Bomb squads need to look at, move and disable a suspect object without sending a person to it. A young company has its first squads signed up and needs a six-wheeled bomb disposal robot in their hands within a year. It can't pay for much tooling, and its orders will stay small.

The robot leaves a van, crosses gravel and doorways and climbs stairs, in rain as well. It must hold an object and aim disrupting tools at it at the same time. The operator works from camera pictures alone and needs a view from above the work. Anyone beside the robot must be able to stop it by hand. The robot's own radio or static must never fire a tool. The battery is changed in the field without tools, and charges from the squads' 24 V chargers.

The squads keep their recoilless tools: two at a time, with 26 mm barrels, 6 kg together.

| Target | Limit |
|---|---|
| Volume | 60 a year |
| Cost to build | €28,000 |
| First ten robots | within nine months |
| Mass | 105 kg at most |
| Width | 670 mm at most |
| Height in the van | 700 mm at most |
| Clearance under the hull | 65 mm or more |
| Speed on the level | 6 km/h or more |
| Stairs | 30° |
| Load lifted by the gripper | 29 kg |
| Gripper's reach upward | 1,600 mm or more |
| Pick-up from the floor | 450 mm or more ahead of the running gear |
| Width of object gripped | 220 mm or more |
| Main camera, raised | 750 mm or more above the floor |
| Separate firing lines | 4 |
| Supply and mixed duty | 24 V, 3 hours |

## Design

**Loads that size the robot**

The gripper's 29 kg weighs 284 N. On 30° stairs, a 94 kg robot with 6 kg of tools, whose belt rubs at a friction of 0.3, needs 981 N × (0.50 + 0.26) = 746 N of pull. Taken at the track's outer radius of 0.142 m, to be safe, and shared by two sides, that is 53 N m a side.

**Getting up stairs and through doors**

1. *Tracks over the six tyres.* Bare 254 mm tyres on axles 300 mm apart leave 46 mm gaps, which a stair's edge can enter. A rubber belt closes them. Between the tyres, acetal soles on welded skids carry the belt where an edge lifts it. An aramid ply takes the pull, and riveted steel tabs guide the belt. Over these tabs the robot is 606 mm wide.

2. *One motor a side, with chains.* A stair's edge takes the load off some tyres, and the others must drive the belt for them. Six separate motors would each need far more than a sixth of the torque, while chains share it out. Six motors of this size weigh 28 kg, against 9 kg for two. A 450 W gearmotor with a brake gives 25 N m at the wheels, and 57 N m briefly. At 160 rpm and a belt radius of 0.129 m the robot does 7.8 km/h. The axle pitch is 31.5 pitches of 06B chain, so an 84-link chain fits, and the end axles slide to tension it.

**Holding and aiming at once**

3. *Two arms, no slewing bases.* One arm with exchangeable heads can't hold and aim together. The arms stand 254 mm apart over two deck rails. The tracks already turn the robot on the spot, so neither arm needs a turntable.

4. *Telescopes, not elbows.* An elbow halfway along would hold 284 N × 0.9 m = 256 N m, over twice the wrist's torque, and need a bigger gearbox. A 35 mm square tube slides in a 50 mm one on acetal guides, and takes the wrist from 680 to 1,080 mm from the shoulder. Fully out, the inner tube bends with 284 N × 904 mm / 3,100 mm³ = 83 MPa; 6061-T6 yields at about 240 MPa. The screw actuator lies inside.

5. *Two actuators for each shoulder.* Level and fully out, the load asks 284 N × 1.45 m = 412 N m, before the arm's own weight. One 3 kN actuator on its 114 mm lever gives 342 N m and fails; two give 684 N m. The shoulder then pulls upward on its rail, so the rail's rear end is bolted to a lug on the hull's side.

6. *One worm set for three joints.* Wrist, turret tilt and turret rotation must hold without power. The worm's lead angle of 4.8° lies under the friction angle of about 6°, so they hold at rest without brakes; creep under shaking is to be tested. Using the same 35:1 set three times serves the cost aim; the gearmotors and the turret rotation's box differ. The wrist needs 284 N × 0.37 m = 105 N m, and about 108 with the claw's weight. It gives 114, and briefly 160, at an assumed worm efficiency of 43%, to be measured. The turret's tools need 59 N × 0.26 m = 15 N m, plus the turret's own weight, of 48.

**A claw that rolls without twisting its wires**

7. *A push rod through the roll axis.* Motors ahead of the roll joint would need a slip ring. Here both stay in the housing. One turns a hollow spindle; the other pulls a rod through it, and a thrust bearing lets the fingers roll on the rod's end.

8. *A hook for the full load.* Half open, the pads press with 190 N. At a friction of 0.5, two pads hold 190 N, not 284. The shut finger tips therefore have square heels that carry a handle.

**Seeing, and fitting the van**

9. *A mast set by hand.* Height and folding are changed only before a run, so motors would add cost for little use. The mast slides 110 mm and folds back. Pan and tilt are powered.

**Hull, power and firing**

10. *A welded plate hull.* At 60 a year a cast hull can't repay its patterns and would delay the first robots. Sides of 8 mm and a 4 mm belly are laser-cut, welded, then drilled and tapped in one jig, so that weld distortion doesn't move the axle units' screw holes.

11. *Lead-acid batteries in a latched drawer.* Lithium would save weight that the limit doesn't ask for, at a higher price. Two 12 V, 13 Ah blocks plug themselves in as the drawer closes.

12. *Firing lines dead by default.* Each pair is shorted and cut at both poles until a key switch and a second controller arm it. Pairs run twisted, screened along the arms, with filters at both ends. The stop button cuts the motor relays and sets the brakes.

13. *Cables outside the tubes.* Each arm's cable passes the shoulder in a loop, rolls in a cable chain over the telescope and crosses the wrist in a free loop. It unplugs at the tower. An arm comes off for service together with the bridge behind its shoulder, which holds the cable's gland.

**How the pieces are made**

- Hull, deck, hatches, skids, fingers and links: laser-cut aluminium, bent where needed.
- Worm boxes, claw housing, turret head, clamps: milled 6061, without tooling.
- Axles, hubs, bearing housings, pins: turned.
- Arm tubes, mast tubes, rails: sawn stock, drilled.
- Tracks: compression moulded, the only moulding tool.
- Bought: wheels, chains, sprockets, motors, actuators, worm sets, bearings, cameras, connectors.

**Order of assembly**

1. Weld, machine and coat the hull.
2. Bolt in the axle units, then sprockets, motors and chains.
3. Fit the drawer runners and boards.
4. Build the deck with rails, shoulders and tower; screw it down and shim the rails' ends to the hull.
5. Build the arms on the bench; pin them in and plug in their cables.
6. Add mast, anti-flip bar, battery and hatches.
7. Fit the wheels, pull the tracks over flat tyres and inflate them.

**Check against the brief**

- Volume: suited to 60 a year; the track mould is the only moulding tool.
- Cost: not costed. Plate work, the shared worm set, the hand-set mast and lead-acid batteries serve it.
- First ten in nine months: to be shown; the track mould is the likely long item.
- Mass: met on paper. The plan is 89 kg; the parts and wire add up to about 94. To be weighed.
- Width: met, 606 mm.
- Van height: met, 612 mm at the fixed antenna, with the mast folded and the arms down.
- Clearance: met, 75 mm under the screw heads, 80 under the belly. On unloaded tyres the skids beside it hang to 67; if the tyres sink by 2 mm under load, the skids must be cut shorter. Behind the hull, the sprung anti-flip bar trails its wheels 1 mm above the floor; it swings up.
- Speed: met by calculation, 7.8 km/h.
- Stairs: 53 of 57 N m, so to be tested. This is over twice the rated torque, for one flight at a time. Each motor then takes 47 A behind a 25 A fuse, so the controller must keep to under half speed. That limit, the motors' heat and tipping back on an edge have to be worked out.
- Lift of 29 kg: met with the arm drawn in, on the hook, with 284 N × 1.05 m = 298 of the shoulder's 684 N m; missed between the pads, and at full reach. There, with the arm level, the robot is at the point of tipping. With the claw level too, the telescope's guides may rub with 1,480 N of its 1,500, and a raised arm adds part of the load's weight. The wrist has almost no margin whenever the claw is level. Operators must draw the arm in first. Whether the squads can always do so, and find a handle, is to be asked. The controller's rule is therefore to refuse any move that would tip the robot, overload telescope or wrist, or, until the operator confirms a handle on the hook, raise more than the pads hold. A sensor on the control board must give it the hull's slope, and nothing weighs the load, so this guard is missed. The pin at the foot of the claw arm's two actuators must become a load pin: it stands still there, and their push turns only 15° on it as the arm rises. Its gauges, its lead through the deck and its input on the control board have to be worked out. So do the controller's limits, which must then be tested, on slopes and in the wet; pin and sensor add cost.
- Upward reach: met, 330 + 1,080 + 395 = 1,805 mm.
- Floor pick-up: met, about 520 mm ahead of the tracks.
- Object width: missed. The claw opens to about 250 mm at the tips, but at 220 mm each pad leans 32°. This asks a friction of 0.63, not 0.5, so the object slips out. The tips must be guided to stay parallel.
- Camera: met, 869 mm raised. It looks down on work near the floor; whether the arms hide it is to be tested.
- Two 26 mm tools, 6 kg: met, recoilless only. The turret arm may rise past 50° only with its telescope 220 mm out, to clear the mast, and the turret may tilt only with its arm above 40°. Aiming at a held object: to be tested.
- Firing lines: four, met. Immunity to radio and static: to be tested.
- Stop by hand: met, by a 40 mm button behind the tower. Battery change without tools: met, by two latches.
- 24 V: met. Charging: met through a socket at the rear, if the squads' chargers suit lead-acid batteries. Three hours: to be tested. Over three hours, lead-acid blocks of 13 Ah give only about 10 Ah. This allows at most 3.3 A on average. Driving on the level at full speed asks 981 N × 0.3 × 0.129 m = 38 N m, and a motor takes 22 A for 25 N m. That is about 33 A for both sides, and the electronics take up to 1.5 A throughout, so the robot must stand for all but about ten minutes. For longer drives each robot comes with a second drawer, to be kept charged, at the price of two blocks and a drawer: may the squads change it within the three hours? If not, it needs lithium blocks. The two drawers charge in the robot, one after the other.
- Rain: gaskets, seals and glands are in place; to be tested.
- Gravel: to be tested, for stones under the belt.

The load pin, the slope sensor and the parallel guidance of the finger tips aren't in the model below yet. I won't release the robot before all three are in, and are tested together with the controller's limits.

design.py (build123d, millimetres) builds the pieces and their assembly, and ends with product, the parts list, where each made piece names the folder of its shop programs. Its other words: bodies: what moves as one, the first standing still; joins: how the copies of a body hold; joints: a tree, each at 0 in the pose drawn; stops: copies that meet at the end of a range; loops: pins that close a linkage; couples: gears, screws, belts and cables; rolls: how it runs on the floor; order: each copy with the way it comes from, and how far; show: about six seconds of the product at work; along: threaded on before the wire is fixed; yearly: how many are made in a year; spec: the ratings, loads, sizes and flows of such a product; drives: what moves each axis; tools: tool points with their payload; harnesses: wires and cables with their ends, holds and runs, cut to length. Part 1 of 6:

FILE: design.py
"""Six-wheeled bomb disposal robot with a claw arm, a turret arm and a camera mast.

Sizes are in the robot's own frame: x forward, y to its left, z up, origin on the floor under the middle axles.
"""
from collections import defaultdict
from functools import cache
from math import acos, asin, atan2, cos, degrees, dist, hypot, pi, radians, sin, sqrt, tan

from build123d import *


# ---------------------------------------------------------------- pose
ROBOT = Rot(0, 0, -90)
CLAW_LIFT, CLAW_OUT, WRIST_DOWN, FINGER_OPEN = 10.5, 240, 44, 21
TURRET_LIFT, TURRET_OUT = 0, 0

# ---------------------------------------------------------------- running gear
TYRE_R, TYRE_W, AXLE_PITCH, TRACK_Y = 125, 84, 300, 258
BELT_T, BELT_W, LUG_H, LUG_PITCH, LUGS = 6, 80, 11, 50, 40
TYRE_SQUEEZE, PLY_AT, PLY_T, PLY_W = 2, 3, 1.2, 76  # the inflated tyres press into the corded belt and keep it taut
PLY_RIB_W, PLY_RIB_PITCH = 2, LUG_PITCH / 2  # the ribs of the mould's mandrel carry the ply, and leave grooves under the lugs
TAB_T, TAB_W, TAB_H, TAB_GAP, RIVET_Y = 2, 16, 44, 86, 25
AXLE_Z = TYRE_R + BELT_T + LUG_H
AXLE_XS = (-AXLE_PITCH, 0, AXLE_PITCH)
AXLE_D, WHEEL_PCD, HOUSING_PCD, HOUSING_PILOT = 20, 70, 74, 52
TAKE_UP, TAKE_UP_SHIFT = 5, 2  # an end axle slides 0.5 in and 4.5 out to tension its chain
BEARING_YS, COLLAR_Y, HUB_Y, HUB_END = (152, 202), 216, 226, 284
CHAIN_PITCH, ROLLER_D, CHAIN_W, TOOTH_W, SPROCKET_W = 9.525, 6.35, 13.5, 5.3, 18  # ISO 606 chain 06B, with room for its connecting link
WHEEL_TEETH, MOTOR_TEETH, MOTOR_X = 21, 15, -133
SPROCKET_YS = [BEARING_YS[0] - SPROCKET_W * k for k in (1, 2, 3)]
MOTOR_FACE, MOTOR_PLATE_T, MOTOR_PCD = 77, 12, 66
MOTOR_SHAFT_END = SPROCKET_YS[2] + TOOTH_W  # its sprocket's hub faces the motor, so that the end screw clears the next chain

# ---------------------------------------------------------------- hull and deck
HULL_REAR, HULL_FRONT, HULL_Y, WALL = -385, 360, 158, 8
BELLY_Z, BELLY_T, CHIN_Z, STERN_Z, HULL_TOP, DECK_T = 80, 4, 89, 107, 218, 4
INNER_Y, FLOOR_Z, DECK_Z = HULL_Y - WALL, BELLY_Z + BELLY_T, HULL_TOP + DECK_T
DRAWER_Y, DRAWER_Z, DRAWER_TOP, DRAWER_REAR, PANEL_T, SPEAKER_Z = 102, 99, 210, 184, 5, 182
GASKET_T, GROOVE_DEPTH, GROOVE_W = 2, 1.4, 7  # closed-cell foam, squeezed 30% when metal meets metal
ARM_Y, RAIL, RAIL_REAR, RAIL_FRONT, SLOT_DEPTH = 127, 38, -405, 362, 11.5
RAIL_Z, RAIL_TOP = DECK_Z + RAIL / 2, DECK_Z + RAIL
HOOD_REAR, HOOD_FRONT, HOOD_Y, HOOD_H, HOOD_T = 112, 275, 78, 40, 2
TOWER_X, TOWER, TOWER_WALL, TOWER_R, TOWER_TOP, TOWER_CAP_T = -318, 100, 4, 6, 400, 8
TOWER_REAR, PLATFORM_Z = TOWER_X - TOWER / 2, TOWER_TOP + TOWER_CAP_T
POWER_BOARD_X, BOARD_Z, BOARD_T, BOARD_L, BOARD_W = -270, 96, 1.6, 150, 170

# ---------------------------------------------------------------- arms
PIVOT_X, PIVOT_Z, SHOULDER_SWING = -335, 330, 100
OUTER, OUTER_WALL, OUTER_TAIL, MOUTH = 50, 3, -22, 546
INNER, INNER_WALL, INNER_R, INNER_TAIL, INNER_NOSE = 35, 3, 9, -662, -55  # along the arm, from the wrist
WRIST_IN, CLAW_STROKE, TURRET_STROKE = 680, 400, 410
WRIST_SWING = 120  # each way from the arm's line
CHEEK_Y, CHEEK_T, SHOULDER_PIN_D = 27, 8, 20
HORN_PIN, FOOT_PIN, LIFT_Y, LIFT_PIN_D, EYE_W = (84, 83), (310, -52), 52, 12, 20
CARRIER_W, CARRIER_H, CARRIER_R, CARRIER_LINK = 22, 15, 48, 20
CARRIER_ANCHOR, CARRIER_BEND, CARRIER_TAIL, CARRIER_END = 415, 195, -475, -213

# ---------------------------------------------------------------- worm boxes
BOX_STEP, BOX_R, BOX_TOP, BOX_UNDER, BOX_Y, BOX_SPLIT = -113, 42, 66, 26.5, 23, 17.6
BOX_REAR, MOTOR_L = {"Wrist": -190, "Pan": -140}, {"Wrist": 112, "Pan": 64}
WORM_MODULE, WORM_WHEEL_TEETH, WORM_Z, WORM_PITCH_D, WORM_HALF, WORM_BACKLASH = 2, 35, 47, 23.75, 14, 0.1
WORM_FLANK, WHEEL_TOOTH = 25, 0.6  # the bronze teeth take this share of the pitch, the hardened thread the rest
WORM_ANGLE = degrees(asin(WORM_MODULE / WORM_PITCH_D))
WORM_LEAD = round(pi * WORM_MODULE / cos(radians(WORM_ANGLE)), 3)
WORM_D, WORM_ROOT = WORM_PITCH_D + 2 * WORM_MODULE, WORM_PITCH_D - 2.5 * WORM_MODULE
WORM_GROOVE = WHEEL_TOOTH * WORM_LEAD - (WORM_PITCH_D - WORM_ROOT) * tan(radians(WORM_FLANK)) + WORM_BACKLASH
WHEEL_HALF, WHEEL_HUB, CHAMBER_R, CHAMBER_Y, SHAFT_D, SHAFT_BORE, SHAFT_SEAT = 11, 14, 38.6, 12, 25, 13, 21
WHEEL_BORE = SHAFT_D + 0.03  # F7: it slides over the bearing's journal, and the shaft's nut clamps it between the inner rings
FLANGE_Y, FLANGE_PCD, GEARMOTOR_X, SHAFT_KEY_Y = 31.5, 42, -48, -1
WORM_SHOULDER, WORM_END, WORM_TAIL, TANG_L, WHEEL_D = 17.5, 35.5, -39, 12, 76.2
WORM_ROOM, MOTOR_ROOM, WORM_POCKET_X, WORM_SEAT, WORM_NECK, PLUG_THREAD, PLUG_PILOT = 15, 16.5, 22, 21, 18, 30, 28.5
STOP_R, STOP_D, STOP_H, STOP_DOG = 34, 10, 7.5, {"Wrist": 165, "Pan": 0}  # a dog on each output meets a lug on the cover

# ---------------------------------------------------------------- claw
CLAW_R, CLAW_NOSE, CLAW_BACK, CLAW_RIM = 42, 145, -26, 21
BULKHEAD_X, BULKHEAD_FRONT, CLAW_FRONT_WALL, ROLL_SCREW_X, CLAW_MOTOR_L = 88, 105, 126, 111, 74
ROLL_MODULE, PINION_TEETH, ROLL_TEETH, ROLL_BACKLASH = 0.8, 17, 48, 0.06
ROLL_FACE, GEAR_HUB, PINION_HUB = (117, 125), (33, 106), (11, 95)
GRIP_TEETH, NUT_TEETH, GRIP_MOTOR_X, GRIP_FACE, NUT_THREAD, DOG_X = 28, 34, 70, (76.5, 83.5), (41, 55), 93
ROLL_MOTOR_Z, GRIP_MOTOR_Z = -ROLL_MODULE * (PINION_TEETH + ROLL_TEETH) / 2, ROLL_MODULE * (GRIP_TEETH + NUT_TEETH) / 2
LINK_PIVOT, FINGER_PIVOT, KNEE, FINGER_TIP, FINGER_SWING = (162, 14), (195, 20), (28, 54), 200, 37.5
LINK_LENGTH = hypot(FINGER_PIVOT[0] + KNEE[0] - LINK_PIVOT[0], FINGER_PIVOT[1] + KNEE[1] - LINK_PIVOT[1])
FINGER_T, LINK_T, SLEEVE_D, SLEEVE_L, ROD_D, STEM_D = 8, 4, 7, 8.4, 15, 10
QUILL_REAR, QUILL_FRONT, QUILL_BORE, CROSSHEAD_HUB = 102, 199, 10.5, 172
THRUST_RECESS, ROLL_KEY, ROLL_KEY_X, ROLL_KEY_FLOOR = 3.7, (5, 3, 16), 115.5, 8.2

# ---------------------------------------------------------------- turret
PAN_X, PAN_Y, PAN_FLOOR, LINK_PLATE_T, TILT_SWING, PAN_SWING = -168, -34, 84, 6, 250, 315
HEAD_REAR, HEAD_FRONT, HEAD_Y, HEAD_H, HEAD_LID_T, HEAD_AXIS = -38, 62, 82, 24, 4, (-10, 0)
CLAMP_Y, CLAMP_BORE, CLAMP_Z, LASER_Y, LASER_Z = 38, 26, 21, 25, 15

# ---------------------------------------------------------------- mast and anti-flip bar
MAST_X, MAST_HINGE, MAST_D, MAST_INNER_D, MAST_DOWN, MAST_UP = -335, (-24, 420), 30, 25, 105, 5
MAST_WALL, SLIDE_WALL, MAST_LOCK, LOCK_DEPTH, LUG_T, LUG_YS, MAST_REST_X = 2.3, 4, (-24, 442), 8, 8, (22.4, -24), -420
COLLAR_Z, COLLAR_H, YOKE_Z, YOKE_HALF, YOKE_Y, YOKE_BASE_H, TILT_Z = 505, 65, 738, 25, 34, 44, 126
WHIP_AT, STUB_AT = (-286, -36), (-57, -40)
TAIL_PIVOT, TAIL_AXLE, STRUT_TOP, STRUT_FOOT, TAIL_Y, TAIL_SWING = (-408, 100), (-610, 29), (-406, 185), (-596, 40), 12.3, 62

# ---------------------------------------------------------------- drawing aids
X, Y, Z = Vector(1, 0, 0), Vector(0, 1, 0), Vector(0, 0, 1)
CUT = Mode.SUBTRACT
PITCH = {2: 0.4, 3: 0.5, 4: 0.7, 5: 0.8, 6: 1.0, 8: 1.25, 12: 1.5, 16: 1.5, 30: 1.0}
CLEAR = {2: 2.4, 3: 3.4, 4: 4.5, 5: 5.5, 6: 6.6, 8: 9.0}
SIDES, SLIT = (1, -1), 2


def polar(r, angle, centre=(0, 0)):
    return centre[0] + r * cos(radians(angle)), centre[1] + r * sin(radians(angle))


def swung(point, angle):
    return polar(hypot(*point), degrees(atan2(point[1], point[0])) + angle)


def bolt_circle(d, count, first=45, centre=(0, 0)):
    return [polar(d / 2, first + 360 * k / count, centre) for k in range(count)]


def grid(us, vs):
    return [(u, v) for u in us for v in vs]


def across(axis):
    """The sketch plane square to an axis: (y, z) for X, (x, z) for Y, (x, y) for Z."""
    return Plane.YZ if axis == X else Plane.XZ if axis == Y else Plane.XY


def on(axis, level, spots=((0, 0),)):
    return [across(axis).from_local_coords(spot) + axis * level for spot in spots]


def facing(point, way):
    """A place at a point, with its z along way."""
    return Plane(point, x_dir=Y if abs(way.X) > 0.9 else X, z_dir=way).location


def outline(*corners):
    """A face through corners (u, v), rounded where a radius follows: (u, v, r)."""
    points, ends, edges = [Vector(*c[:2]) for c in corners], [], []
    for k, (corner, p) in enumerate(zip(corners, points)):
        if len(corner) < 3 or not corner[2]:
            ends.append((p, p))
            continue
        back, ahead = (points[k - 1] - p).normalized(), (points[(k + 1) % len(points)] - p).normalized()
        half, r = acos(back.dot(ahead)) / 2, corner[2]
        ends.append((p + back * (r / tan(half)), p + ahead * (r / tan(half))))
        edges.append(Edge.make_three_point_arc(ends[-1][0], p + (back + ahead).normalized() * (r / sin(half) - r), ends[-1][1]))
    edges += [Edge.make_line(a[1], b[0]) for a, b in zip(ends, ends[1:] + ends[:1]) if (a[1] - b[0]).length > 1e-6]
    face = Face(Wire(edges))
    return face if face.normal_at().Z > 0 else -face


def rect(u0, u1, v0, v1, r=0):
    return outline((u0, v0, r), (u1, v0, r), (u1, v1, r), (u0, v1, r))


def square(size, r=0, centre=(0, 0)):
    return Pos(*centre) * rect(-size / 2, size / 2, -size / 2, size / 2, r)


def disc(d, centre=(0, 0)):
    return Pos(*centre) * Face(Wire.make_circle(d / 2))


def slot(a, b, width):
    with BuildSketch() as sketch:
        SlotCenterPoint(((a[0] + b[0]) / 2, (a[1] + b[1]) / 2), b, width)
    return sketch.face()


def bow(a, middle, b, width):
    with BuildSketch() as sketch:
        SlotArc(Edge.make_three_point_arc(a, middle, b), width)
    return sketch.face()


def folded(path, t, r):
    """The section of bent sheet: path follows one face, the metal lies to its right, r is the inside radius."""
    points = [Vector(*p) for p in path]
    ways = [(b - a).normalized() for a, b in zip(points, points[1:])]
    near, far = [], []
    for k, p in enumerate(points):
        a, b = ways[max(k - 1, 0)], ways[min(k, len(ways) - 1)]
        q, turn = p + (a + b).cross(Z) * (t / (1 + a.dot(b))), a.cross(b).Z
        radii = (0, 0) if abs(turn) < 1e-9 else (r, r + t) if turn > 0 else (r + t, r)
        near.append((p.X, p.Y, radii[0]))
        far.append((q.X, q.Y, radii[1]))
    return outline(*near, *far[::-1])


def gear_outline(module, teeth, backlash, helix=0, tip_d=0, flank=20, share=0.5):
    """Involute teeth, the first on +x; each takes a share of the pitch."""
    pressure = atan2(tan(radians(flank)), cos(radians(helix)))
    pitch_r = module * teeth / 2 / cos(radians(helix))
    base_r, tip_r, root_r = pitch_r * cos(pressure), max(pitch_r + module, tip_d / 2), pitch_r - 1.25 * module

    def half_tooth(r):
        roll = acos(min(base_r / r, 1))
        return degrees(pi * share / teeth - backlash / 2 / pitch_r + tan(pressure) - pressure - tan(roll) + roll)

    radii, edges = (root_r, pitch_r, tip_r), []
    for k in range(teeth):
        middle = 360 * k / teeth
        rising, falling = ([polar(r, middle + s * half_tooth(r)) for r in radii] for s in (-1, 1))
        edges += [Edge.make_three_point_arc(*rising), Edge.make_line(rising[2], falling[2]), Edge.make_three_point_arc(*falling[::-1]),
                  Edge.make_line(falling[0], polar(root_r, middle + 360 / teeth - half_tooth(root_r)))]
    return Face(Wire(edges))


def pad(axis, start, end, *sketches, mode=Mode.ADD):
    """Extrudes sketches along an axis."""
    extrude([Pos(axis * start) * (across(axis) * sketch) for sketch in sketches], amount=end - start, dir=axis, mode=mode)


def pocket(axis, start, end, *sketches):
    pad(axis, start, end, *sketches, mode=CUT)


def spin(*profile, place=Location(), mode=Mode.ADD):
    """Revolves a profile of (diameter, z) corners about the z of a place."""
    section = place * (Plane.XZ * outline(*[(c[0] / 2, *c[1:]) for c in profile]))
    revolve(section, Axis.Z.located(place), mode=mode)


def sleeve(bore, outside, z0, z1, edge=0.3, **where):
    """A ring with its four edges broken."""
    spin((bore + 2 * edge, z0), (outside - 2 * edge, z0), (outside, z0 + edge), (outside, z1 - edge),
         (outside - 2 * edge, z1), (bore + 2 * edge, z1), (bore, z1 - edge), (bore, z0 + edge), **where)


def bore(points, into, *profile):
    """Holes with a profile of (diameter, depth) corners."""
    corners = [(0, 0), *profile] + [(0, profile[-1][1])] * (profile[-1][0] > 0)
    tool = Solid.revolve(Plane.XZ * outline(*[(d / 2, z) for d, z in corners]), 360, Axis.Z)
    add([facing(point, into) * tool for point in points], mode=CUT)


def drill(points, into, d, depth):
    bore(points, into, (d, 0), (d, depth))


def seat(points, into, d, depth):
    """A bore that fits, with its lead-in."""
    bore(points, into, (d + 1, 0), (d, 0.5), (d, depth))


def tap(points, into, size, depth):
    """Blind threads; the core hole goes two pitches deeper."""
    core, end = round(size - PITCH[size], 1), depth + 2 * PITCH[size]
    bore(points, into, (size, 0), (size, depth), (core, depth), (core, end), (0, end + 0.3 * core))


def sink(points, into, size, depth):
    """Clearance holes for ISO 10642 heads."""
    head = round(2.24 * size + 0.1, 1)
    bore(points, into, (head, 0), (CLEAR[size], (head - CLEAR[size]) / 2), (CLEAR[size], depth))


def slit(point, outward, normal):
    """A clamp's saw cut, from a point on its bore's axis."""
    add(Plane(point, x_dir=outward, z_dir=normal).location * Pos(0, -50, -SLIT / 2) * Solid.make_box(50, 100, SLIT), mode=CUT)


def key_seat(d, width, depth, z, length):
    """A DIN 6885 key seat on the +x side of a shaft along z."""
    pocket(X, d / 2 - depth, d / 2 + 1, slot((0, z - (length - width) / 2), (0, z + (length - width) / 2), width))


def hexagon(flats):
    return outline(*bolt_circle(flats / cos(radians(30)), 6, 0))


ALONG_X, ALONG_Y = facing((0, 0, 0), X), facing((0, 0, 0), Y)

# ================================================================ standard parts
CAP_HEADS = {2: (3.8, 1.5), 3: (5.5, 2.5), 4: (7, 3), 5: (8.5, 4), 6: (10, 5), 8: (13, 6)}
BUTTON_HEADS = {3: (5.7, 2), 4: (7.6, 2.5), 5: (9.5, 3), 6: (10.5, 4), 8: (14, 5)}
WASHER_T = {6: 1.6, 8: 2}
LOCK_NUTS = {4: (7, 3.2, 5), 6: (10, 5.2, 7), 8: (13, 6.8, 9.2)}
BEARINGS = {6204: (20, 28.6, 47, 14), 6805: (25, 28.8, 37, 7), 6804: (20, 23.8, 32, 7), 6700: (10, 11.6, 15, 4)}
THRUST_BEARINGS = {"F10": (10, 18, 5.5), "AXK15": (15, 28, 4)}
SEAT = {number: sizes[2] - (0.02 if sizes[2] > 18 else 0.01) for number, sizes in BEARINGS.items()}  # N7
JOURNAL = {number: sizes[0] + 0.01 for number, sizes in BEARINGS.items()}  # m5


def shank(d, length):
    return (0, -length), (0.8 * d, -length), (d, 0.1 * d - length)


def make_cap_screw(d, length):
    head, key = CAP_HEADS[d]
    with BuildPart() as screw:
        spin(*shank(d, length), (d, 0), (head, 0), (head, 0.9 * d), (0.9 * head, d), (0, d))
        pocket(Z, 0.45 * d, d, hexagon(key))
    return screw.part


def make_button_screw(d, length):
    head, key = BUTTON_HEADS[d]
    with BuildPart() as screw:
        spin(*shank(d, length), (d, 0), (head, 0), (head, 0.08 * d), (0.9 * head, 0.22 * d), (0.45 * head, 0.55 * d), (0, 0.55 * d))
        pocket(Z, 0.2 * d, d, hexagon(key))
    return screw.part


def make_washer_screw(d, length):
    """ISO 10644: a button screw with a captive large washer, drawn from the washer's seat."""
    with BuildPart() as screw:
        add(Pos(0, 0, WASHER_T[d]) * make_button_screw(d, length))
        pad(Z, 0, WASHER_T[d], disc(3 * d))
    return screw.part


def make_housing_screw():
    with BuildPart() as screw:  # ISO 10644, with a captive normal washer
        add(Pos(0, 0, WASHER_T[6]) * make_cap_screw(6, 16))
        pad(Z, 0, WASHER_T[6], disc(12))
    return screw.part


def make_flat_screw(d, length):
    with BuildPart() as screw:
        spin(*shank(d, length), (d, -0.62 * d), (2.24 * d, 0), (0, 0))
        pocket(Z, -0.44 * d, 0, hexagon(BUTTON_HEADS[d][1]))
    return screw.part


def make_set_screw(d, length):
    with BuildPart() as screw:
        spin(*shank(d, length), (d, 0), (0, 0))
        pocket(Z, -d / 2, 0, hexagon(d / 2))
    return screw.part


def make_dog_screw():
    with BuildPart() as screw:  # ISO 4028 M5 x 16
        spin((0, -16), (3.5, -16), (3.5, -13.3), (5, -12.6), (5, 0), (0, 0))
        pocket(Z, -2.5, 0, hexagon(2.5))
    return screw.part


def make_wheel_bolt():
    with BuildPart() as bolt:
        spin(*shank(8, 12), (8, 0), (0, 0))
        pad(Z, 0, 5.3, hexagon(13))
    return bolt.part


def make_lock_nut(d):
    flats, high, collar = LOCK_NUTS[d]
    with BuildPart() as nut:
        pad(Z, 0, high, hexagon(flats))
        spin((0, high), (0.94 * flats, high), (0.8 * flats, collar), (0, collar))
        drill(on(Z, 0), Z, d, collar)
    return nut.part


def make_rivet():
    with BuildPart() as rivet:  # the wide head lies on the rubber
        spin((0, 1), (4, 1), (5, 2.2), (11, 1.9, 3), (16, 0.6), (16, 0), (5, 0), (5, -BELT_T), (8.7, -BELT_T), (6, -BELT_T - 2.6, 3), (0, -BELT_T - 3))
    return rivet.part


def make_inner_ring(number):
    small, race, _, width = BEARINGS[number]
    with BuildPart() as ring:
        spin((small + 0.6, 0), (race, 0), (race, width), (small + 0.6, width), (small, width - 0.3), (small, 0.3))
    return ring.part


def make_outer_ring(number):
    _, race, large, width = BEARINGS[number]
    shield = max(large - 4, (race + large) / 2)
    with BuildPart() as ring:
        spin((race + 0.1, 0.3), (shield, 0.3), (shield, 0), (large - 0.6, 0), (large, 0.3), (large, width - 0.3),
             (large - 0.6, width), (shield, width), (shield, width - 0.3), (race + 0.1, width - 0.3))
    return ring.part


def make_thrust_race(number):
    """One washer of a thrust bearing, with the cage."""
    small, large, width = THRUST_BEARINGS[number]
    with BuildPart() as race:
        sleeve(small + 0.2, large, 0, width - 1, 0.2)
    return race.part


def make_thrust_washer(number):
    small, large, width = THRUST_BEARINGS[number]
    with BuildPart() as washer:
        sleeve(small, large, width - 1, width, 0.2)
    return washer.part


def make_key(width, high, length):
    with BuildPart() as key:
        pad(X, 0, high, slot((0, (width - length) / 2), (0, (length - width) / 2), width))
    return key.part


def make_cross_pin():
    with BuildPart() as pin:
        spin((0, 0), (6.4, 0), (8, 0.8), (8, OUTER - 0.8), (6.4, OUTER), (0, OUTER))
    return pin.part


def make_gland(thread, cable):
    flats, high = thread + 3, 13 + 0.75 * thread
    with BuildPart() as gland:
        spin((0, -8), (thread, -8), (thread, 5.5), (1.12 * flats, 5.5), (1.12 * flats, high - 6), (thread - 0.4, high), (0, high))
        pad(Z, 0, 3.5, hexagon(flats))
        drill(on(Z, -8), Z, cable, high + 8)
    return gland.part


CLIP_BORE, BRANCH_BORE, CLIP_Z, CLIP_FOOT = 7.6, 5.3, 5, 11


def make_cable_clip(cable):
    with BuildPart() as clip:
        pad(X, -6, 6, disc(2 * CLIP_Z, (0, CLIP_Z)))
        pad(Z, 0, 3, outline((-6, 0), (6, 0), (6, CLIP_FOOT + 6, 5), (-6, CLIP_FOOT + 6, 5)))
        drill(on(X, -6, [(0, CLIP_Z)]), X, cable, 12)
        drill(on(Z, 0, [(0, CLIP_FOOT)]), Z, CLEAR[3], 3)
    return clip.part


def make_grommet(length):
    with BuildPart() as grommet:  # filled with silicone once its wires are in
        spin((5.5, -length), (7.6, -length), (8.6, 1 - length), (8, 1 - length), (8, 0), (11, 0), (11, 2, 1), (5.5, 2))
    return grommet.part


def make_cable_seal():
    with BuildPart() as seal:  # drawn free; the hole squeezes it onto the cable
        sleeve(BRANCH_BORE, SHAFT_BORE + 1, -8, 0, 0.6)
    return seal.part


def make_breather():
    with BuildPart() as vent:  # lets the batteries' gas out at the hull's highest place
        spin((0, -6), (12, -6), (12, 0), (17, 0), (17, 5, 2), (0, 5))
    return vent.part


def make_tie_mount():
    with BuildPart() as mount:
        pad(Z, 0, 1.5, square(19, 2))
        pad(Z, 1.5, 5, rect(-5, 5, -3, 3))
        pocket(Y, -3, 3, rect(-3, 3, 1.5, 3.5))
    return mount.part


def make_eye_bolt():
    with BuildPart() as bolt:  # DIN 580 M8
        spin(*shank(8, 13), (8, 0), (20, 0), (20, 3), (13, 7), (0, 7))
        with Locations((0, 0, 19)):
            Torus(14, 4, rotation=(90, 0, 0))
    return bolt.part


def make_buffer():
    with BuildPart() as buffer:
        spin((6.6, 0), (38, 0), (34, 15, 3), (13, 15), (13, 5), (6.6, 5))
    return buffer.part


def make_flush_camera():
    with BuildPart() as camera:
        spin((0, -22), (16, -22), (16, 0), (20, 0), (20, 4), (18, 5), (12, 5), (10, 3), (0, 4))
    return camera.part


def make_lamp():
    with BuildPart() as lamp:
        pad(Z, 0, 2.5, rect(-13, 13, -3.5, 3.5, 2))
        pad(Z, 2.5, 4, *[disc(4, (x, 0)) for x in range(-10, 11, 5)])
        pad(Z, -5, 0, disc(5))
    return lamp.part


def make_post():
    with BuildPart() as post:
        spin((0, -8), (3, -8), (3, -5), (6, -5), (6, 0), (11, 0), (11, 4), (7, 4), (7, 6), (11, 6), (10, 17, 1), (0, 17))
    return post.part


# ================================================================ hull
DECK_SCREWS_SIDE = range(-262, 334, 85)
DECK_SCREWS_REAR, DECK_SCREWS_FRONT = [-75, 0, 75], [-60, 0, 60]
DECK_SCREW_ROWS = [*[grid(DECK_SCREWS_SIDE, [s * (HULL_Y - WALL / 2)]) for s in SIDES],
                   grid([HULL_REAR + WALL / 2], DECK_SCREWS_REAR), grid([HULL_FRONT - WALL / 2], DECK_SCREWS_FRONT)]
LATCH_Z = 191
LATCH_SCREWS = grid([345.5], (LATCH_Z - 17, LATCH_Z + 17))
BOARD_HOLES = grid((-68, 68), (-78, 0, 78))
BRIDGE_X, BRIDGE_YS = -35, (4, -46)  # the drive motors' bridges on the power board
HEAT_BLOCK_T = 10
FUSE_PADS = {"BAT": (56, 20, 3.5), "FUSED1": (47, 0, 3), "FUSED2": (47, -42, 3), "FUSED3": (46, 41, 2.4), "LOGIC": (66, -10, 1.25)}  # x, y and hole of the fuse box's wires
STANDOFF_SPOTS = [(x + u, v) for x in (0, POWER_BOARD_X) for u, v in BOARD_HOLES]
MOTOR_FEET = [(MOTOR_X + u, MOTOR_FACE + MOTOR_PLATE_T / 2) for u in (-33, -11, 11, 33)]
COMB_X, COMB_Z, COMB_SCREWS = MOTOR_X + 14, AXLE_Z + 45, grid((MOTOR_X - 6, MOTOR_X + 6), [MOTOR_FACE + MOTOR_PLATE_T / 2])
FRONT_EYES, REAR_EYES, TOW_EYES = grid((-132, 132), [140]), grid((-130, 130), [178]), grid((-130, 130), [130])
RADIO_SCREWS, TOW_SCREWS, HANDLE_AT, HANDLE_Y = grid((-40, 40), [160]), grid([0], (123, 137)), (-418, 255), 90
HANDLE_FOOT_W, HANDLE_FOOT_T, HANDLE_SCREWS = 24, 6, grid([0], (164, 188))
RAIL_BOLT, RAIL_SHIM, CHARGE_AT = (RAIL_REAR - 17, RAIL_Z), 1.5, (40, 197)
EYE_BOSS_D, EYE_NOTCH, INSERT_L = 24, 38, 14
SPEAKER_SCREWS, STRAP_SCREWS = bolt_circle(58, 4, centre=(0, SPEAKER_Z)), grid((-90, 90), [137])
PLUG_Z, POST_X, PLUG_REAR, SOCKET_FACE = 191, 176, 148, 163  # the drawer plugs itself in as it is pushed home
SOCKET_SCREWS, PLUG_PINS, PLUG_SCREWS = grid((-20, 20), [PLUG_Z]), grid((-6, 6), [PLUG_Z]), grid((-10, 10), [PLUG_Z - 17])
BATTERY_X, BATTERY_Y, BATTERY_Z = DRAWER_REAR + 4, 49.5, DRAWER_Z + 1.5
TERMINAL_X, TERMINAL_Y, TERMINAL_Z, LUG_T_ON_TERMINAL = 14, 34.5, 100, 1
RUNNER_X, RUNNER_HALF, RUNNER_SCREWS = 264, 87, grid((-48, 0, 48), [DRAWER_Y - 5])


def housing_holes(x):
    """The middle of a bearing housing's four screws."""
    return x + TAKE_UP_SHIFT * x / AXLE_PITCH, AXLE_Z


def make_hull_side():
    """Both sides are one piece, drawn about its middle plane. The lug at the rear ties the rail, and the shoulder on it, down."""
    half, (lug_x, lug_z) = WALL / 2, RAIL_BOLT
    with BuildPart() as side:
        pad(Y, -half, half, outline((lug_x + 14, HULL_TOP, 5), (lug_x + 14, lug_z + 14, 14), (lug_x - 14, lug_z + 14, 14), (lug_x - 14, 205, 20), (HULL_REAR, 150, 20),
                                    (HULL_REAR, STERN_Z - 6, 6), (HULL_REAR + 22, BELLY_Z, 10), (HULL_FRONT - 33, BELLY_Z, 10), (HULL_FRONT, CHIN_Z - 5, 3), (HULL_FRONT, HULL_TOP)))
        for x in AXLE_XS:
            middle, reach, d = housing_holes(x), TAKE_UP / 2, HOUSING_PILOT + 0.2
            pocket(Y, -half, half, slot(polar(-reach, 0, middle), polar(reach, 0, middle), d) if x else disc(d, middle))
            drill(on(Y, -half, bolt_circle(HOUSING_PCD, 4, centre=middle)), Y, 6, WALL)
        drill(on(Y, -half, [RAIL_BOLT]), Y, CLEAR[8], WALL)
        drill(on(Y, -half, LATCH_SCREWS), Y, 4, WALL)
        tap(on(Z, HULL_TOP, grid(DECK_SCREWS_SIDE, [0])), -Z, 4, 10)
    return side.part


def make_belly():
    with BuildPart() as belly:
        pad(Y, -INNER_Y, INNER_Y, folded([(HULL_REAR, STERN_Z), (HULL_REAR + 24, FLOOR_Z), (HULL_FRONT - 35, FLOOR_Z), (HULL_FRONT, CHIN_Z)], BELLY_T, 6))
        drill(on(Z, BELLY_Z, [(RUNNER_X + x, s * y) for s in SIDES for x, y in RUNNER_SCREWS]), Z, CLEAR[5], BELLY_T)
        # the motors slide in these slots to tension their chains
        pocket(Z, BELLY_Z, FLOOR_Z, *[slot((s * x - 2, s * y), (s * x + 2, s * y), CLEAR[6]) for s in SIDES for x, y in MOTOR_FEET])
    return belly.part


def make_standoff():
    """Welded onto the belly, which stays unpierced, and then tapped in a jig."""
    with BuildPart() as standoff:
        spin((0, FLOOR_Z), (10, FLOOR_Z), (10, BOARD_Z - 0.5), (9, BOARD_Z), (0, BOARD_Z))
        tap(on(Z, BOARD_Z), -Z, 4, 8)
    return standoff.part


def make_front_bulkhead():
    """A closed frame: the drawer's gasket lies on it all round, and its top bar carries the deck's front edge."""
    gap = DRAWER_Y + 1
    with BuildPart() as plate:
        pad(X, HULL_FRONT - WALL, HULL_FRONT, rect(-INNER_Y, INNER_Y, CHIN_Z, HULL_TOP))
        pocket(X, HULL_FRONT - WALL, HULL_FRONT, rect(-gap, gap, DRAWER_Z, DRAWER_TOP, 3))
        drill(on(X, HULL_FRONT, FRONT_EYES), -X, EYE_BOSS_D + 0.3, WALL)
        drill(on(Z, HULL_TOP, DECK_SCREW_ROWS[-1]), -Z, 4, HULL_TOP - DRAWER_TOP)
    return plate.part


def make_thread_cap():
    """The blind boss of a lifting eye, drawn from the bulkhead's inner face. Its head bears behind the plate, and it is welded tight outside."""
    d, face = EYE_BOSS_D, -WALL - PANEL_T
    with BuildPart() as cap:
        spin((0, face), (d - 1, face), (d, face + 0.5), (d, 0), (d + 4, 0), (d + 4, 8), (d, 10), (0, 10))
        tap(on(Z, face), Z, 12, INSERT_L + 1)
    return cap.part


def make_thread_insert():
    with BuildPart() as insert:
        sleeve(8, 12, -INSERT_L, 0)
    return insert.part


def make_rear_bulkhead():
    with BuildPart() as plate:
        pad(X, HULL_REAR, HULL_REAR + WALL, rect(-INNER_Y, INNER_Y, STERN_Z, HULL_TOP))
        drill(on(X, HULL_REAR, REAR_EYES), X, EYE_BOSS_D + 0.3, WALL)
        drill(on(X, HULL_REAR, [CHARGE_AT]), X, 16, WALL)
        drill(on(X, HULL_REAR, [(s * (HANDLE_Y - HANDLE_FOOT_W / 2), z) for s in SIDES for _, z in HANDLE_SCREWS]), X, 6, WALL)
        drill(on(X, HULL_REAR, TOW_SCREWS), X, 4, WALL)
        drill(on(X, HULL_REAR, RADIO_SCREWS), X, CLEAR[4], WALL)
        tap(on(Z, HULL_TOP, grid([HULL_REAR + WALL / 2], DECK_SCREWS_REAR)), -Z, 4, 10)
    return plate.part


def make_drawer_runner():
    """Carries and guides one edge of the battery tray. Both ends have lead-ins, so that it serves either side."""
    end, guide = RUNNER_HALF, DRAWER_Y + 1

    def side_view(*top):
        half = [(end - 30, FLOOR_Z), (end, FLOOR_Z + 5), *top]
        return outline(*half, *[(-x, *rest) for x, *rest in half[::-1]])

    with BuildPart() as runner:
        pad(Y, guide - 17, guide, side_view((end, DRAWER_Z - 3), (end - 7, DRAWER_Z, 10)))
        pad(Y, guide, guide + 5, side_view((end, DRAWER_Z + 12)))
        pocket(Z, DRAWER_Z, DRAWER_Z + 12, *[slot((s * (end - 14), guide - 4.5), (s * (end + 4), guide - 1.5), 8.6) for s in SIDES])
        drill(on(Z, FLOOR_Z, RUNNER_SCREWS), Z, 5, DRAWER_Z - FLOOR_Z)
    return runner.part


def heat_patch():
    x = POWER_BOARD_X + BRIDGE_X
    return rect(x - 4, x + 20, BRIDGE_YS[1] - 20, BRIDGE_YS[0] + 20, 3)


def make_heat_block():
    """Leads the heat of the drive bridges into the belly."""
    with BuildPart() as block:
        pad(Z, FLOOR_Z, FLOOR_Z + HEAT_BLOCK_T, heat_patch())
    return block.part


def make_gap_pad():
    with BuildPart() as mat:  # drawn free; the board squeezes it by a fifth
        pad(Z, FLOOR_Z + HEAT_BLOCK_T, FLOOR_Z + HEAT_BLOCK_T + 2.5, heat_patch())
    return mat.part


SKID_EDGE, SKID_NECK, SKID_TOP, SKID_T, SKID_END = (39, 68), (23.4, 104), (13, 128), 3, 290
SHOE_TOP, SHOE_T, SHOE_HALF, SOLE_T, SOLE_W, SOLE_SEAT = 66.8, 5, 40, 8, 34, 4.5
SOLE_Z, SOLE_SCREWS = SHOE_TOP - SHOE_T - SOLE_T, grid([0], (TRACK_Y - 9, TRACK_Y + 9))
SKID_NOTCH = [TRACK_Y - (TAB_GAP + TAB_T) / 2 + s * 11 for s in (-1, 1)]


def skid_section(edge, middle):
    return folded([(-edge[0], edge[1]), (-middle[0], middle[1]), middle, edge], SKID_T, 3)


def make_skid():
    """Fills the gap between two tyres and carries the shoe. The track's inner tabs pass through its notch."""
    with BuildPart() as skid:
        pad(Y, HULL_Y, SKID_NOTCH[0], skid_section(SKID_EDGE, SKID_TOP))
        pad(Y, *SKID_NOTCH, skid_section(SKID_NECK, SKID_TOP))
        pad(Y, SKID_NOTCH[1], SKID_END, skid_section(SKID_EDGE, SKID_TOP))
    return skid.part


def make_skid_shoe():
    with BuildPart() as shoe:
        pad(Z, SHOE_TOP - SHOE_T, SHOE_TOP, rect(-SHOE_HALF, SHOE_HALF, SKID_NOTCH[1], SKID_END))
        drill(on(Z, SHOE_TOP - SHOE_T, SOLE_SCREWS), Z, 4, SHOE_T)
    return shoe.part


def make_skid_sole():
    """A stair's edge lifts the belt 37 onto this wear strip. It lies between the rows of rivets, whose heads pass 5 under the shoe."""
    top = SOLE_Z + SOLE_T
    half = [(SHOE_HALF, top), (SHOE_HALF, top - 3), (14, SOLE_Z, 40)]
    with BuildPart() as sole:
        pad(Y, TRACK_Y - SOLE_W / 2, TRACK_Y + SOLE_W / 2, outline(*half, *[(-x, *rest) for x, *rest in half[::-1]]))
        bore(on(Z, SOLE_Z, SOLE_SCREWS), Z, (8, 0), (8, SOLE_SEAT), (CLEAR[4], SOLE_SEAT), (CLEAR[4], SOLE_T))
    return sole.part


def make_tow_bar():
    with BuildPart() as bar:
        pad(X, HULL_REAR - 15, HULL_REAR, rect(-INNER_Y, INNER_Y, 116, 144, 3))
        drill(on(X, HULL_REAR, TOW_EYES), -X, 8, 15)
        drill(on(X, HULL_REAR, TOW_SCREWS), -X, CLEAR[4], 15)
    return bar.part


def make_handle_bracket():
    with BuildPart() as bracket:
        pad(Y, -4, 4, outline((HULL_REAR, 152), (HULL_REAR, HULL_TOP), (-396, 230, 10), (-406, 268, 11), (-431, 268, 11), (-431, 215, 40), (-404, 152, 8)))
        drill(on(Y, -4, [HANDLE_AT]), Y, CLEAR[8], 8)
    return bracket.part


def make_handle_foot():
    with BuildPart() as foot:
        pad(X, HULL_REAR - HANDLE_FOOT_T, HULL_REAR, rect(-HANDLE_FOOT_W / 2, HANDLE_FOOT_W / 2, 152, 200))
        drill(on(X, HULL_REAR, HANDLE_SCREWS), -X, CLEAR[6], HANDLE_FOOT_T)
    return foot.part


def make_handle():
    with BuildPart() as handle:
        spin((0, -HANDLE_Y), (19, -HANDLE_Y), (20, 0.5 - HANDLE_Y), (20, HANDLE_Y - 0.5), (19, HANDLE_Y), (0, HANDLE_Y))
        for s in SIDES:
            tap(on(Z, s * HANDLE_Y), Z * -s, 8, 15)
    return handle.part


# ---------------------------------------------------------------- battery drawer
def drawer_groove(play=0):
    y, low, high, out = DRAWER_Y + 2 + play, DRAWER_Z - 2 - play, DRAWER_TOP + 0.5 + play, GROOVE_W - 2 * play
    return Face(rect(-y - out, y + out, low - out, high + out, 3 + out).outer_wire(), [rect(-y, y, low, high, 3).outer_wire()])


def make_front_panel():
    with BuildPart() as panel:
        pad(X, HULL_FRONT, HULL_FRONT + PANEL_T, rect(-HULL_Y, HULL_Y, CHIN_Z + 0.5, DECK_Z - 0.5, 4))
        pocket(X, HULL_FRONT, HULL_FRONT + GROOVE_DEPTH, drawer_groove())
        drill(on(X, HULL_FRONT, [(0, SPEAKER_Z)]), X, 40.5, PANEL_T)
        drill(on(X, HULL_FRONT, SPEAKER_SCREWS), X, CLEAR[4], PANEL_T)
        pocket(X, HULL_FRONT, HULL_FRONT + PANEL_T, *[slot((y, z), (2 * y, z), EYE_NOTCH) for y, z in FRONT_EYES])  # the lifting eyes stay on the hull
        drill(on(X, HULL_FRONT, STRAP_SCREWS), X, 5, PANEL_T)
    return panel.part


def make_drawer_gasket():
    with BuildPart() as gasket:
        pad(X, HULL_FRONT + GROOVE_DEPTH - GASKET_T, HULL_FRONT + GROOVE_DEPTH, drawer_groove(0.5))
    return gasket.part


def make_battery_tray():
    with BuildPart() as tray:
        pad(X, DRAWER_REAR, HULL_FRONT, folded([(DRAWER_Y, 180), (DRAWER_Y, DRAWER_Z), (-DRAWER_Y, DRAWER_Z), (-DRAWER_Y, 180)], 1.5, 1.5))
    return tray.part


def make_tray_back():
    half = [(DRAWER_Y - 1.5, BATTERY_Z, 1.5), (DRAWER_Y - 1.5, 180), (30, 180, 4), (30, PLUG_Z + 10, 4)]
    with BuildPart() as plate:
        pad(X, DRAWER_REAR, BATTERY_X, outline(*half, *[(-y, *rest) for y, *rest in half[::-1]]))
        sink(on(X, BATTERY_X, SOCKET_SCREWS), -X, 4, 4)
    return plate.part


def make_socket_post():
    with BuildPart() as post:
        pad(X, POST_X, POST_X + 4, outline((-40, FLOOR_Z), (40, FLOOR_Z), (18, PLUG_Z - 10, 4), (-18, PLUG_Z - 10, 4)))
        drill(on(X, POST_X, PLUG_SCREWS), X, 5.5, 4)  # the plug is lined up on the drawer, then tightened
    return post.part


def make_drawer_plug():
    """The hull's half: its pins are dead while the drawer is out."""
    low, high, face = PLUG_Z - 9, PLUG_Z + 9, SOCKET_FACE - 0.5
    with BuildPart() as plug:  # its three signal pins are left off
        pad(Y, -16, 16, outline((PLUG_REAR, high), (face, high), (face, low), (POST_X, low), (POST_X, low - 16), (168, low - 16), (160, low - 6), (PLUG_REAR, low + 1)))
        for pin in on(X, face, PLUG_PINS):
            spin((0, 0), (6, 0), (6, 12), (3, 15), (0, 15), place=facing(pin, X))
        drill(on(X, POST_X, PLUG_SCREWS), -X, 4, 7)
    return plug.part


def make_drawer_socket():
    """The pack's half: its live contacts lie 4 deep in the insulator."""
    with BuildPart() as socket:
        pad(X, DRAWER_REAR - 9, DRAWER_REAR, rect(-26, 26, PLUG_Z - 8, PLUG_Z + 8, 3))
        pad(X, SOCKET_FACE, DRAWER_REAR - 9, rect(-14, 14, PLUG_Z - 8, PLUG_Z + 8, 3))
        seat(on(X, SOCKET_FACE, PLUG_PINS), X, 6, 16)
        drill(on(X, DRAWER_REAR, SOCKET_SCREWS), -X, 4, 8)
    return socket.part


def make_pack_fuse():
    with BuildPart() as fuse:  # ISO 8820-5 SF 30; it joins the two blocks in series
        pad(Z, 0, LUG_T_ON_TERMINAL, rect(-6, 6, -20.5, 20.5, 2))
        pad(Z, -3, 5, rect(-6, 6, -7.5, 7.5, 1))
        drill(on(Z, 0, grid([0], (-15, 15))), Z, CLEAR[5], LUG_T_ON_TERMINAL)
    return fuse.part


def make_terminal_cap():
    with BuildPart() as cap:  # drawn free; it grips the screw's head
        spin((8.2, 0.5), (14, 0.5), (13, 6.5, 2), (0, 6.5), (0, 5), (8.2, 5))
    return cap.part


def make_battery():
    terminals = grid([TERMINAL_X], (-TERMINAL_Y, TERMINAL_Y))
    with BuildPart() as block:  # the standard 151 x 98 x 95 case, 100 over its M5 terminals
        pad(Z, 0, 95, rect(0, 151, -49, 49, 4))
        pad(Z, 95, TERMINAL_Z, *[square(12, 2, spot) for spot in terminals])
        drill(on(Z, TERMINAL_Z, terminals), -Z, 5, 10)
    return block.part


def make_speaker():
    with BuildPart() as speaker:
        pad(Z, -5, 0, square(50, 5))
        spin((0, -14), (26, -14), (40, -5), (40, PANEL_T), (36, PANEL_T + 1), (0, PANEL_T + 1))
        drill(on(Z, 0, bolt_circle(58, 4)), -Z, 4, 5)
        drill(on(Z, PANEL_T + 1, [(0, 0), *bolt_circle(14, 6), *bolt_circle(28, 12)]), -Z, 3.5, 3)
    return speaker.part


def make_strap_handle():
    with BuildPart() as strap:
        pad(Y, -12, 12, folded([(106, 0), (72, 0), (48, 20), (-48, 20), (-72, 0), (-106, 0)], 5, 20))
        drill(on(Z, 0, [(y, 0) for y, _ in STRAP_SCREWS]), Z, CLEAR[5], 5)
    return strap.part


def make_latch():
    """Drawn on the hull's side face, with z outward; its hook lies on the front panel."""
    face = HULL_FRONT + PANEL_T
    with BuildPart() as latch:
        pad(Z, 0, 2, rect(341, 359, -26, 26, 4))
        for start in (-26, -8, 10):
            pad(Y, start, start + 16, disc(8, (354, 5)))
        pad(Y, -24, 24, outline((354, 4), (face, 4), (face, -20), (face + 2.5, -20), (face + 2.5, 6.5, 3), (354, 6.5)))
        for y in (-13, 0, 13):
            pad(X, face + 2.5, face + 3.5, slot((y, -14), (y, -1), 5))  # stiffening beads
        pad(Y, -6, 6, outline((354, 6), (354, 9), (324, 12), (324, 10)))
        drill(on(Z, 0, [(x, z - LATCH_Z) for x, z in LATCH_SCREWS]), Z, CLEAR[4], 2)
    return latch.part


# ---------------------------------------------------------------- deck
RAIL_SCREWS, STOW_PAD_X, FOOT_SCREWS = [-347, -280, -90, 40, 300], 322, (-42, -27, 27, 42)
CHEEK_BOLTS, SADDLE_SCREWS = grid((-39, 13), [RAIL_Z - PIVOT_Z]), (-24, 0)
HATCH_OPENINGS, HATCH_RIM = {"Hatch": (-124, 84, 58), "Fuse hatch": (-241, -164, 46)}, 19
HATCH_SCREWS = {name: grid((rear - 13.5, front + 13.5), (-40, 40)) for name, (rear, front, _) in HATCH_OPENINGS.items()}

HATCH_SCREWS["Hatch"] += grid([8], (-71.5, 71.5))
HOOD_SCREWS = grid((HOOD_REAR + 14, HOOD_FRONT - 14), (-HOOD_Y - 12, HOOD_Y + 12))
LIFT_GLANDS, SWITCH_AT, KEY_AT = grid((45, 75), (-88, 88)), (-345, -70), (-345, 70)
FRONT_CAMERA_Z, BEZEL_T, HOOD_FACE_T = 19, 3, 5
HOOD_FACE_SCREW = [(HOOD_FRONT - HOOD_FACE_T / 2, 0)]
BEZEL_SCREWS = grid((-11.5, 11.5), (FRONT_CAMERA_Z - 10.5, FRONT_CAMERA_Z + 10.5))
ARM_SOCKETS, TETHER_AT, STOP_AT, REAR_CAMERA_Z = grid((-26, 26), [288]), (-24, 330), (22, 335), 376
STALK_L, FUSE_BOX_X, MAST_GUIDE_D = 52, -203, 16
FUSE_BOX_SCREWS, FUSE_BOX_FLOOR, FUSE_TAB_END = grid((FUSE_BOX_X - 24, FUSE_BOX_X + 24), (-30, 30)), 0, -8
FUSE_TABS = dict(zip(("FUSED2", "LOGIC", "FUSED1", "BAT", "FUSED3"), grid([FUSE_BOX_X], range(-28, 29, 14))))
ARM_SOCKET_SCREWS, ARM_SOCKET_REAR, ARM_PLUG_END = grid((-10.3, 10.3), (-10.3, 10.3)), 12, 46  # the flange of MIL-DTL-38999 shell 12
TOWER_FRONT, TOWER_DOOR, TOWER_SCREWS = TOWER_X + TOWER / 2, (-34, 34, 282, 388), grid((-39, 39), (280, 335, 390))
TIE_MOUNTS, LOOP_MOUNT, BREATHER_AT = grid((-25, 0), [262]), (-285, 350), (TOWER_X, 384)
COAX_GLAND, RADIO_SMA = (-333, -38.5), grid([17.5], (-30, -12))
TOWER_POSTS = grid((-318, -300), [325])  # under the sweep of the inner lift actuator


def make_deck():
    with BuildPart() as deck:
        pad(Z, HULL_TOP, DECK_Z, rect(HULL_REAR, HULL_FRONT - 0.3, -HULL_Y, HULL_Y, 3))  # the drawer shuts on the bulkhead, not on this edge
        pocket(Z, HULL_TOP, DECK_Z, *[hatch_outline(name, 0) for name in HATCH_OPENINGS], square(TOWER - 16, 8, (TOWER_X, 0)), rect(130, 180, -30, 30, 10))
        drill(on(Z, DECK_Z, sum(DECK_SCREW_ROWS, [])), -Z, CLEAR[4], DECK_T)
        drill(on(Z, DECK_Z, grid(RAIL_SCREWS, (-ARM_Y, ARM_Y))), -Z, CLEAR[6], DECK_T)
        drill(on(Z, DECK_Z, sum(HATCH_SCREWS.values(), HOOD_SCREWS)), -Z, 4, DECK_T)
        drill(on(Z, DECK_Z, LIFT_GLANDS), -Z, 12, DECK_T)
        drill(on(Z, DECK_Z, [SWITCH_AT, KEY_AT]), -Z, 16, DECK_T)
    return deck.part


def hatch_outline(name, more):
    rear, front, y = HATCH_OPENINGS[name]
    return rect(rear - more, front + more, -y - more, y + more, 9 + more)


def hatch_groove(name, play=0):
    return Face(hatch_outline(name, 1 + GROOVE_W - play).outer_wire(), [hatch_outline(name, 1 + play).outer_wire()])


def hatch_plate(name, side_rim):
    rear, front, y = HATCH_OPENINGS[name]
    pad(Z, 0, 4, rect(rear - HATCH_RIM, front + HATCH_RIM, -y - side_rim, y + side_rim, 8))
    pocket(Z, 0, GROOVE_DEPTH, hatch_groove(name))
    drill(on(Z, 0, HATCH_SCREWS[name]), Z, CLEAR[4], 4)


def hatch_gasket(name):
    with BuildPart() as gasket:
        pad(Z, GROOVE_DEPTH - GASKET_T, GROOVE_DEPTH, hatch_groove(name, 0.5))
    return gasket.part


def make_hatch():
    with BuildPart() as hatch:
        hatch_plate("Hatch", HATCH_RIM)
    return hatch.part


def make_hatch_gasket():
    return hatch_gasket("Hatch")


def make_fuse_hatch():
    with BuildPart() as hatch:  # it carries the fuse box, and lifts straight up between the actuators
        hatch_plate("Fuse hatch", 11)
        pocket(Z, 0, 4, rect(FUSE_BOX_X - 16.5, FUSE_BOX_X + 16.5, -35.5, 35.5, 3))
        drill(on(Z, 4, FUSE_BOX_SCREWS), -Z, 4, 4)
    return hatch.part


def make_fuse_box():
    """Its lid unclips from above, with the hull shut, and the four blade fuses stand right under it."""
    x = FUSE_BOX_X
    with BuildPart() as box:
        pad(Z, FUSE_BOX_FLOOR, 4, rect(x - 16, x + 16, -35, 35, 3))
        pad(Z, 4, 7, rect(x - 29, x + 29, -40, 40, 5))
        pad(Z, 7, 10, rect(x - 17, x + 17, -36, 36, 4))
        pad(Z, 10, 28, rect(x - 18, x + 18, -37, 37, 5))
        fillet(box.edges().group_by(Axis.Z)[-1], 2)
        pad(Z, 8, 24, rect(x - 21, x + 21, -7, 7, 1))
        for net, (u, v) in FUSE_TABS.items():
            wide, thick = (9.5, 1.2) if net == "BAT" else (6.3, 0.8)  # DIN 46244 tabs
            pad(Z, FUSE_TAB_END, FUSE_BOX_FLOOR, rect(u - wide / 2, u + wide / 2, v - thick / 2, v + thick / 2))
        drill(on(Z, 4, FUSE_BOX_SCREWS), Z, CLEAR[4], 3)
    return box.part


def make_fuse_hatch_gasket():
    return hatch_gasket("Fuse hatch")


def make_rail():
    """38 mm T-slot profile with 8 mm slots, drawn about its own axis."""
    half, core = RAIL / 2, RAIL / 2 - SLOT_DEPTH
    flank = [(4.1, half + 1), (4.1, half - 2.5), (10.5, half - 2.5), (10.5, half - 5.5), (4.5, core)]
    with BuildPart() as rail:
        pad(X, RAIL_REAR, RAIL_FRONT, square(RAIL, 2.5))
        pocket(X, RAIL_REAR, RAIL_FRONT, *[Rot(0, 0, a) * outline(*flank, *[(-u, v) for u, v in flank[::-1]]) for a in range(0, 360, 90)],
               *[disc(4, spot) for spot in grid((-14.7, 14.7), (-14.7, 14.7))])
        drill(on(Z, -core, grid(RAIL_SCREWS + [STOW_PAD_X], [0])), Z, 6, 2 * core)
        drill(on(Z, -core, [(PIVOT_X + x, 0) for x in (*SADDLE_SCREWS, *[FOOT_PIN[0] + u for u in FOOT_SCREWS])]), Z, 8, 2 * core)
        drill(on(Y, -half, [(PIVOT_X + x, 0) for x, _ in CHEEK_BOLTS]), Y, 8.4, RAIL)
        tap(on(X, RAIL_FRONT), -X, 6, 10)
        tap(on(X, RAIL_REAR), X, 8, 20)
    return rail.part


def make_rail_cap():
    with BuildPart() as cap:
        pad(X, RAIL_FRONT, RAIL_FRONT + 4, square(RAIL, 2.5))
        drill(on(X, RAIL_FRONT), X, CLEAR[6], 4)
    return cap.part


def make_rail_end():
    """Screwed to the rail's core and, over a shim that takes up the weldment's scatter, to the hull's lug. Turned over, it serves the other side."""
    half, rear, side = RAIL / 2, RAIL_REAR - 34, INNER_Y - ARM_Y - RAIL_SHIM
    with BuildPart() as block:
        pad(Y, -half, side, outline((RAIL_REAR, -half), (RAIL_REAR, half), (rear, half, 16), (rear, -half, 16)))
        bore(on(X, rear), X, (14, 0), (14, 27), (8.4, 27), (8.4, 34))
        drill(on(Y, side, [(RAIL_BOLT[0], 0)]), -Y, 8, 17)
    return block.part


def make_peel_shim():
    with BuildPart() as shim:
        spin((8.4, 0), (24, 0), (24, RAIL_SHIM), (8.4, RAIL_SHIM))
    return shim.part


def make_hood():
    brim = HOOD_Y + 20
    with BuildPart() as hood:
        pad(X, HOOD_REAR, HOOD_FRONT + 3, folded([(-brim, HOOD_T), (-HOOD_Y, HOOD_T), (-HOOD_Y, HOOD_H), (HOOD_Y, HOOD_H), (HOOD_Y, HOOD_T), (brim, HOOD_T)], HOOD_T, 3))
        drill(on(Z, 0, HOOD_SCREWS), Z, CLEAR[4], HOOD_T)
        drill(on(Z, HOOD_H, HOOD_FACE_SCREW), -Z, CLEAR[3], HOOD_T)
    return hood.part


def hood_end():
    y, z = HOOD_Y - HOOD_T, HOOD_H - HOOD_T
    return outline((-y, 0), (y, 0), (y, z, 3), (-y, z, 3))


def make_hood_back():
    with BuildPart() as plate:
        pad(X, HOOD_REAR, HOOD_REAR + 4, hood_end())
    return plate.part


def make_hood_face():
    with BuildPart() as plate:
        pad(X, HOOD_FRONT - HOOD_FACE_T, HOOD_FRONT, hood_end())
        drill(on(X, HOOD_FRONT, [(0, FRONT_CAMERA_Z)]), -X, 21, HOOD_FACE_T)
        drill(on(X, HOOD_FRONT, BEZEL_SCREWS), -X, 3, HOOD_FACE_T)
        drill(on(X, HOOD_FRONT, grid((-30, 30), [FRONT_CAMERA_Z])), -X, 5, HOOD_FACE_T)
        tap(on(Z, HOOD_H - HOOD_T, HOOD_FACE_SCREW), -Z, 3, 5)
    return plate.part


def make_camera_bezel():
    with BuildPart() as plate:
        pad(X, HOOD_FRONT, HOOD_FRONT + BEZEL_T, square(32, 4, (0, FRONT_CAMERA_Z)))
        drill(on(X, HOOD_FRONT + BEZEL_T, [(0, FRONT_CAMERA_Z)]), -X, 16, BEZEL_T)
        drill(on(X, HOOD_FRONT, BEZEL_SCREWS), X, CLEAR[3], BEZEL_T)
    return plate.part


def socket_screws(spots):
    return [(y + u, z + v) for y, z in spots for u, v in ARM_SOCKET_SCREWS]


def make_tower():
    with BuildPart() as tower:
        pad(Z, DECK_Z, TOWER_TOP, square(TOWER, TOWER_R, (TOWER_X, 0)))
        pocket(Z, DECK_Z, TOWER_TOP, square(TOWER - 2 * TOWER_WALL, TOWER_R - TOWER_WALL, (TOWER_X, 0)))
        pocket(X, TOWER_FRONT - TOWER_WALL - 0.5, TOWER_FRONT, rect(*TOWER_DOOR, 8))  # a hand reaches each terminal through it
        drill(on(X, TOWER_FRONT, TOWER_SCREWS), -X, 4, TOWER_WALL)
        drill(on(X, TOWER_REAR, [*ARM_SOCKETS, STOP_AT]), X, 17, TOWER_WALL)
        drill(on(X, TOWER_REAR, socket_screws(ARM_SOCKETS)), X, 3, TOWER_WALL)
        drill(on(X, TOWER_REAR, [TETHER_AT, (0, REAR_CAMERA_Z)]), X, 16, TOWER_WALL)
        drill(on(Y, -TOWER / 2, [BREATHER_AT]), Y, 12, TOWER_WALL)
        drill(on(Y, TOWER / 2, TOWER_POSTS), -Y, 6, TOWER_WALL)
    return tower.part


def make_tower_cover():
    with BuildPart() as cover:
        pad(X, TOWER_FRONT, TOWER_FRONT + 2, rect(-44, 44, TOWER_DOOR[2] - 8, TOWER_DOOR[3] + 7, 5))
        drill(on(X, TOWER_FRONT, TOWER_SCREWS), X, CLEAR[4], 2)
    return cover.part


def make_tower_cap():
    """Its tongue carries the rest of the folded mast."""
    half = [(TOWER_FRONT, TOWER / 2 + 3, 6), (TOWER_REAR, TOWER / 2 + 3, 6), (TOWER_REAR, 34, 4), (MAST_X - 62, 34, 8), (MAST_REST_X - 14, 14, 10)]
    with BuildPart() as cap:
        pad(Z, TOWER_TOP, PLATFORM_Z, outline(*half, *[(x, -y, r) for x, y, r in half[::-1]]))
        drill(on(Z, TOWER_TOP, [(MAST_X, 0)]), Z, MAST_GUIDE_D, TOWER_CAP_T)
        drill(on(Z, TOWER_TOP, [WHIP_AT, COAX_GLAND]), Z, 12, TOWER_CAP_T)
        drill(on(Z, PLATFORM_Z, [(MAST_REST_X, 0)]), -Z, 6, TOWER_CAP_T)
    return cap.part


def make_cable_guide():
    """The mast's conduit slides through it, and bends over its mouth as the mast folds.
    It stands up into the mast's foot, so that rain that runs down the tubes drains off round it."""
    d, way_in = MAST_GUIDE_D + 0.08, MAST_GUIDE_D - 5
    with BuildPart() as bush:
        spin((way_in, -TOWER_CAP_T, 1.5), (d - 1, -TOWER_CAP_T), (d, 0.5 - TOWER_CAP_T), (d, 0), (19, 0), (19, 2.5), (18, 3), (way_in, 3, 3))
    return bush.part
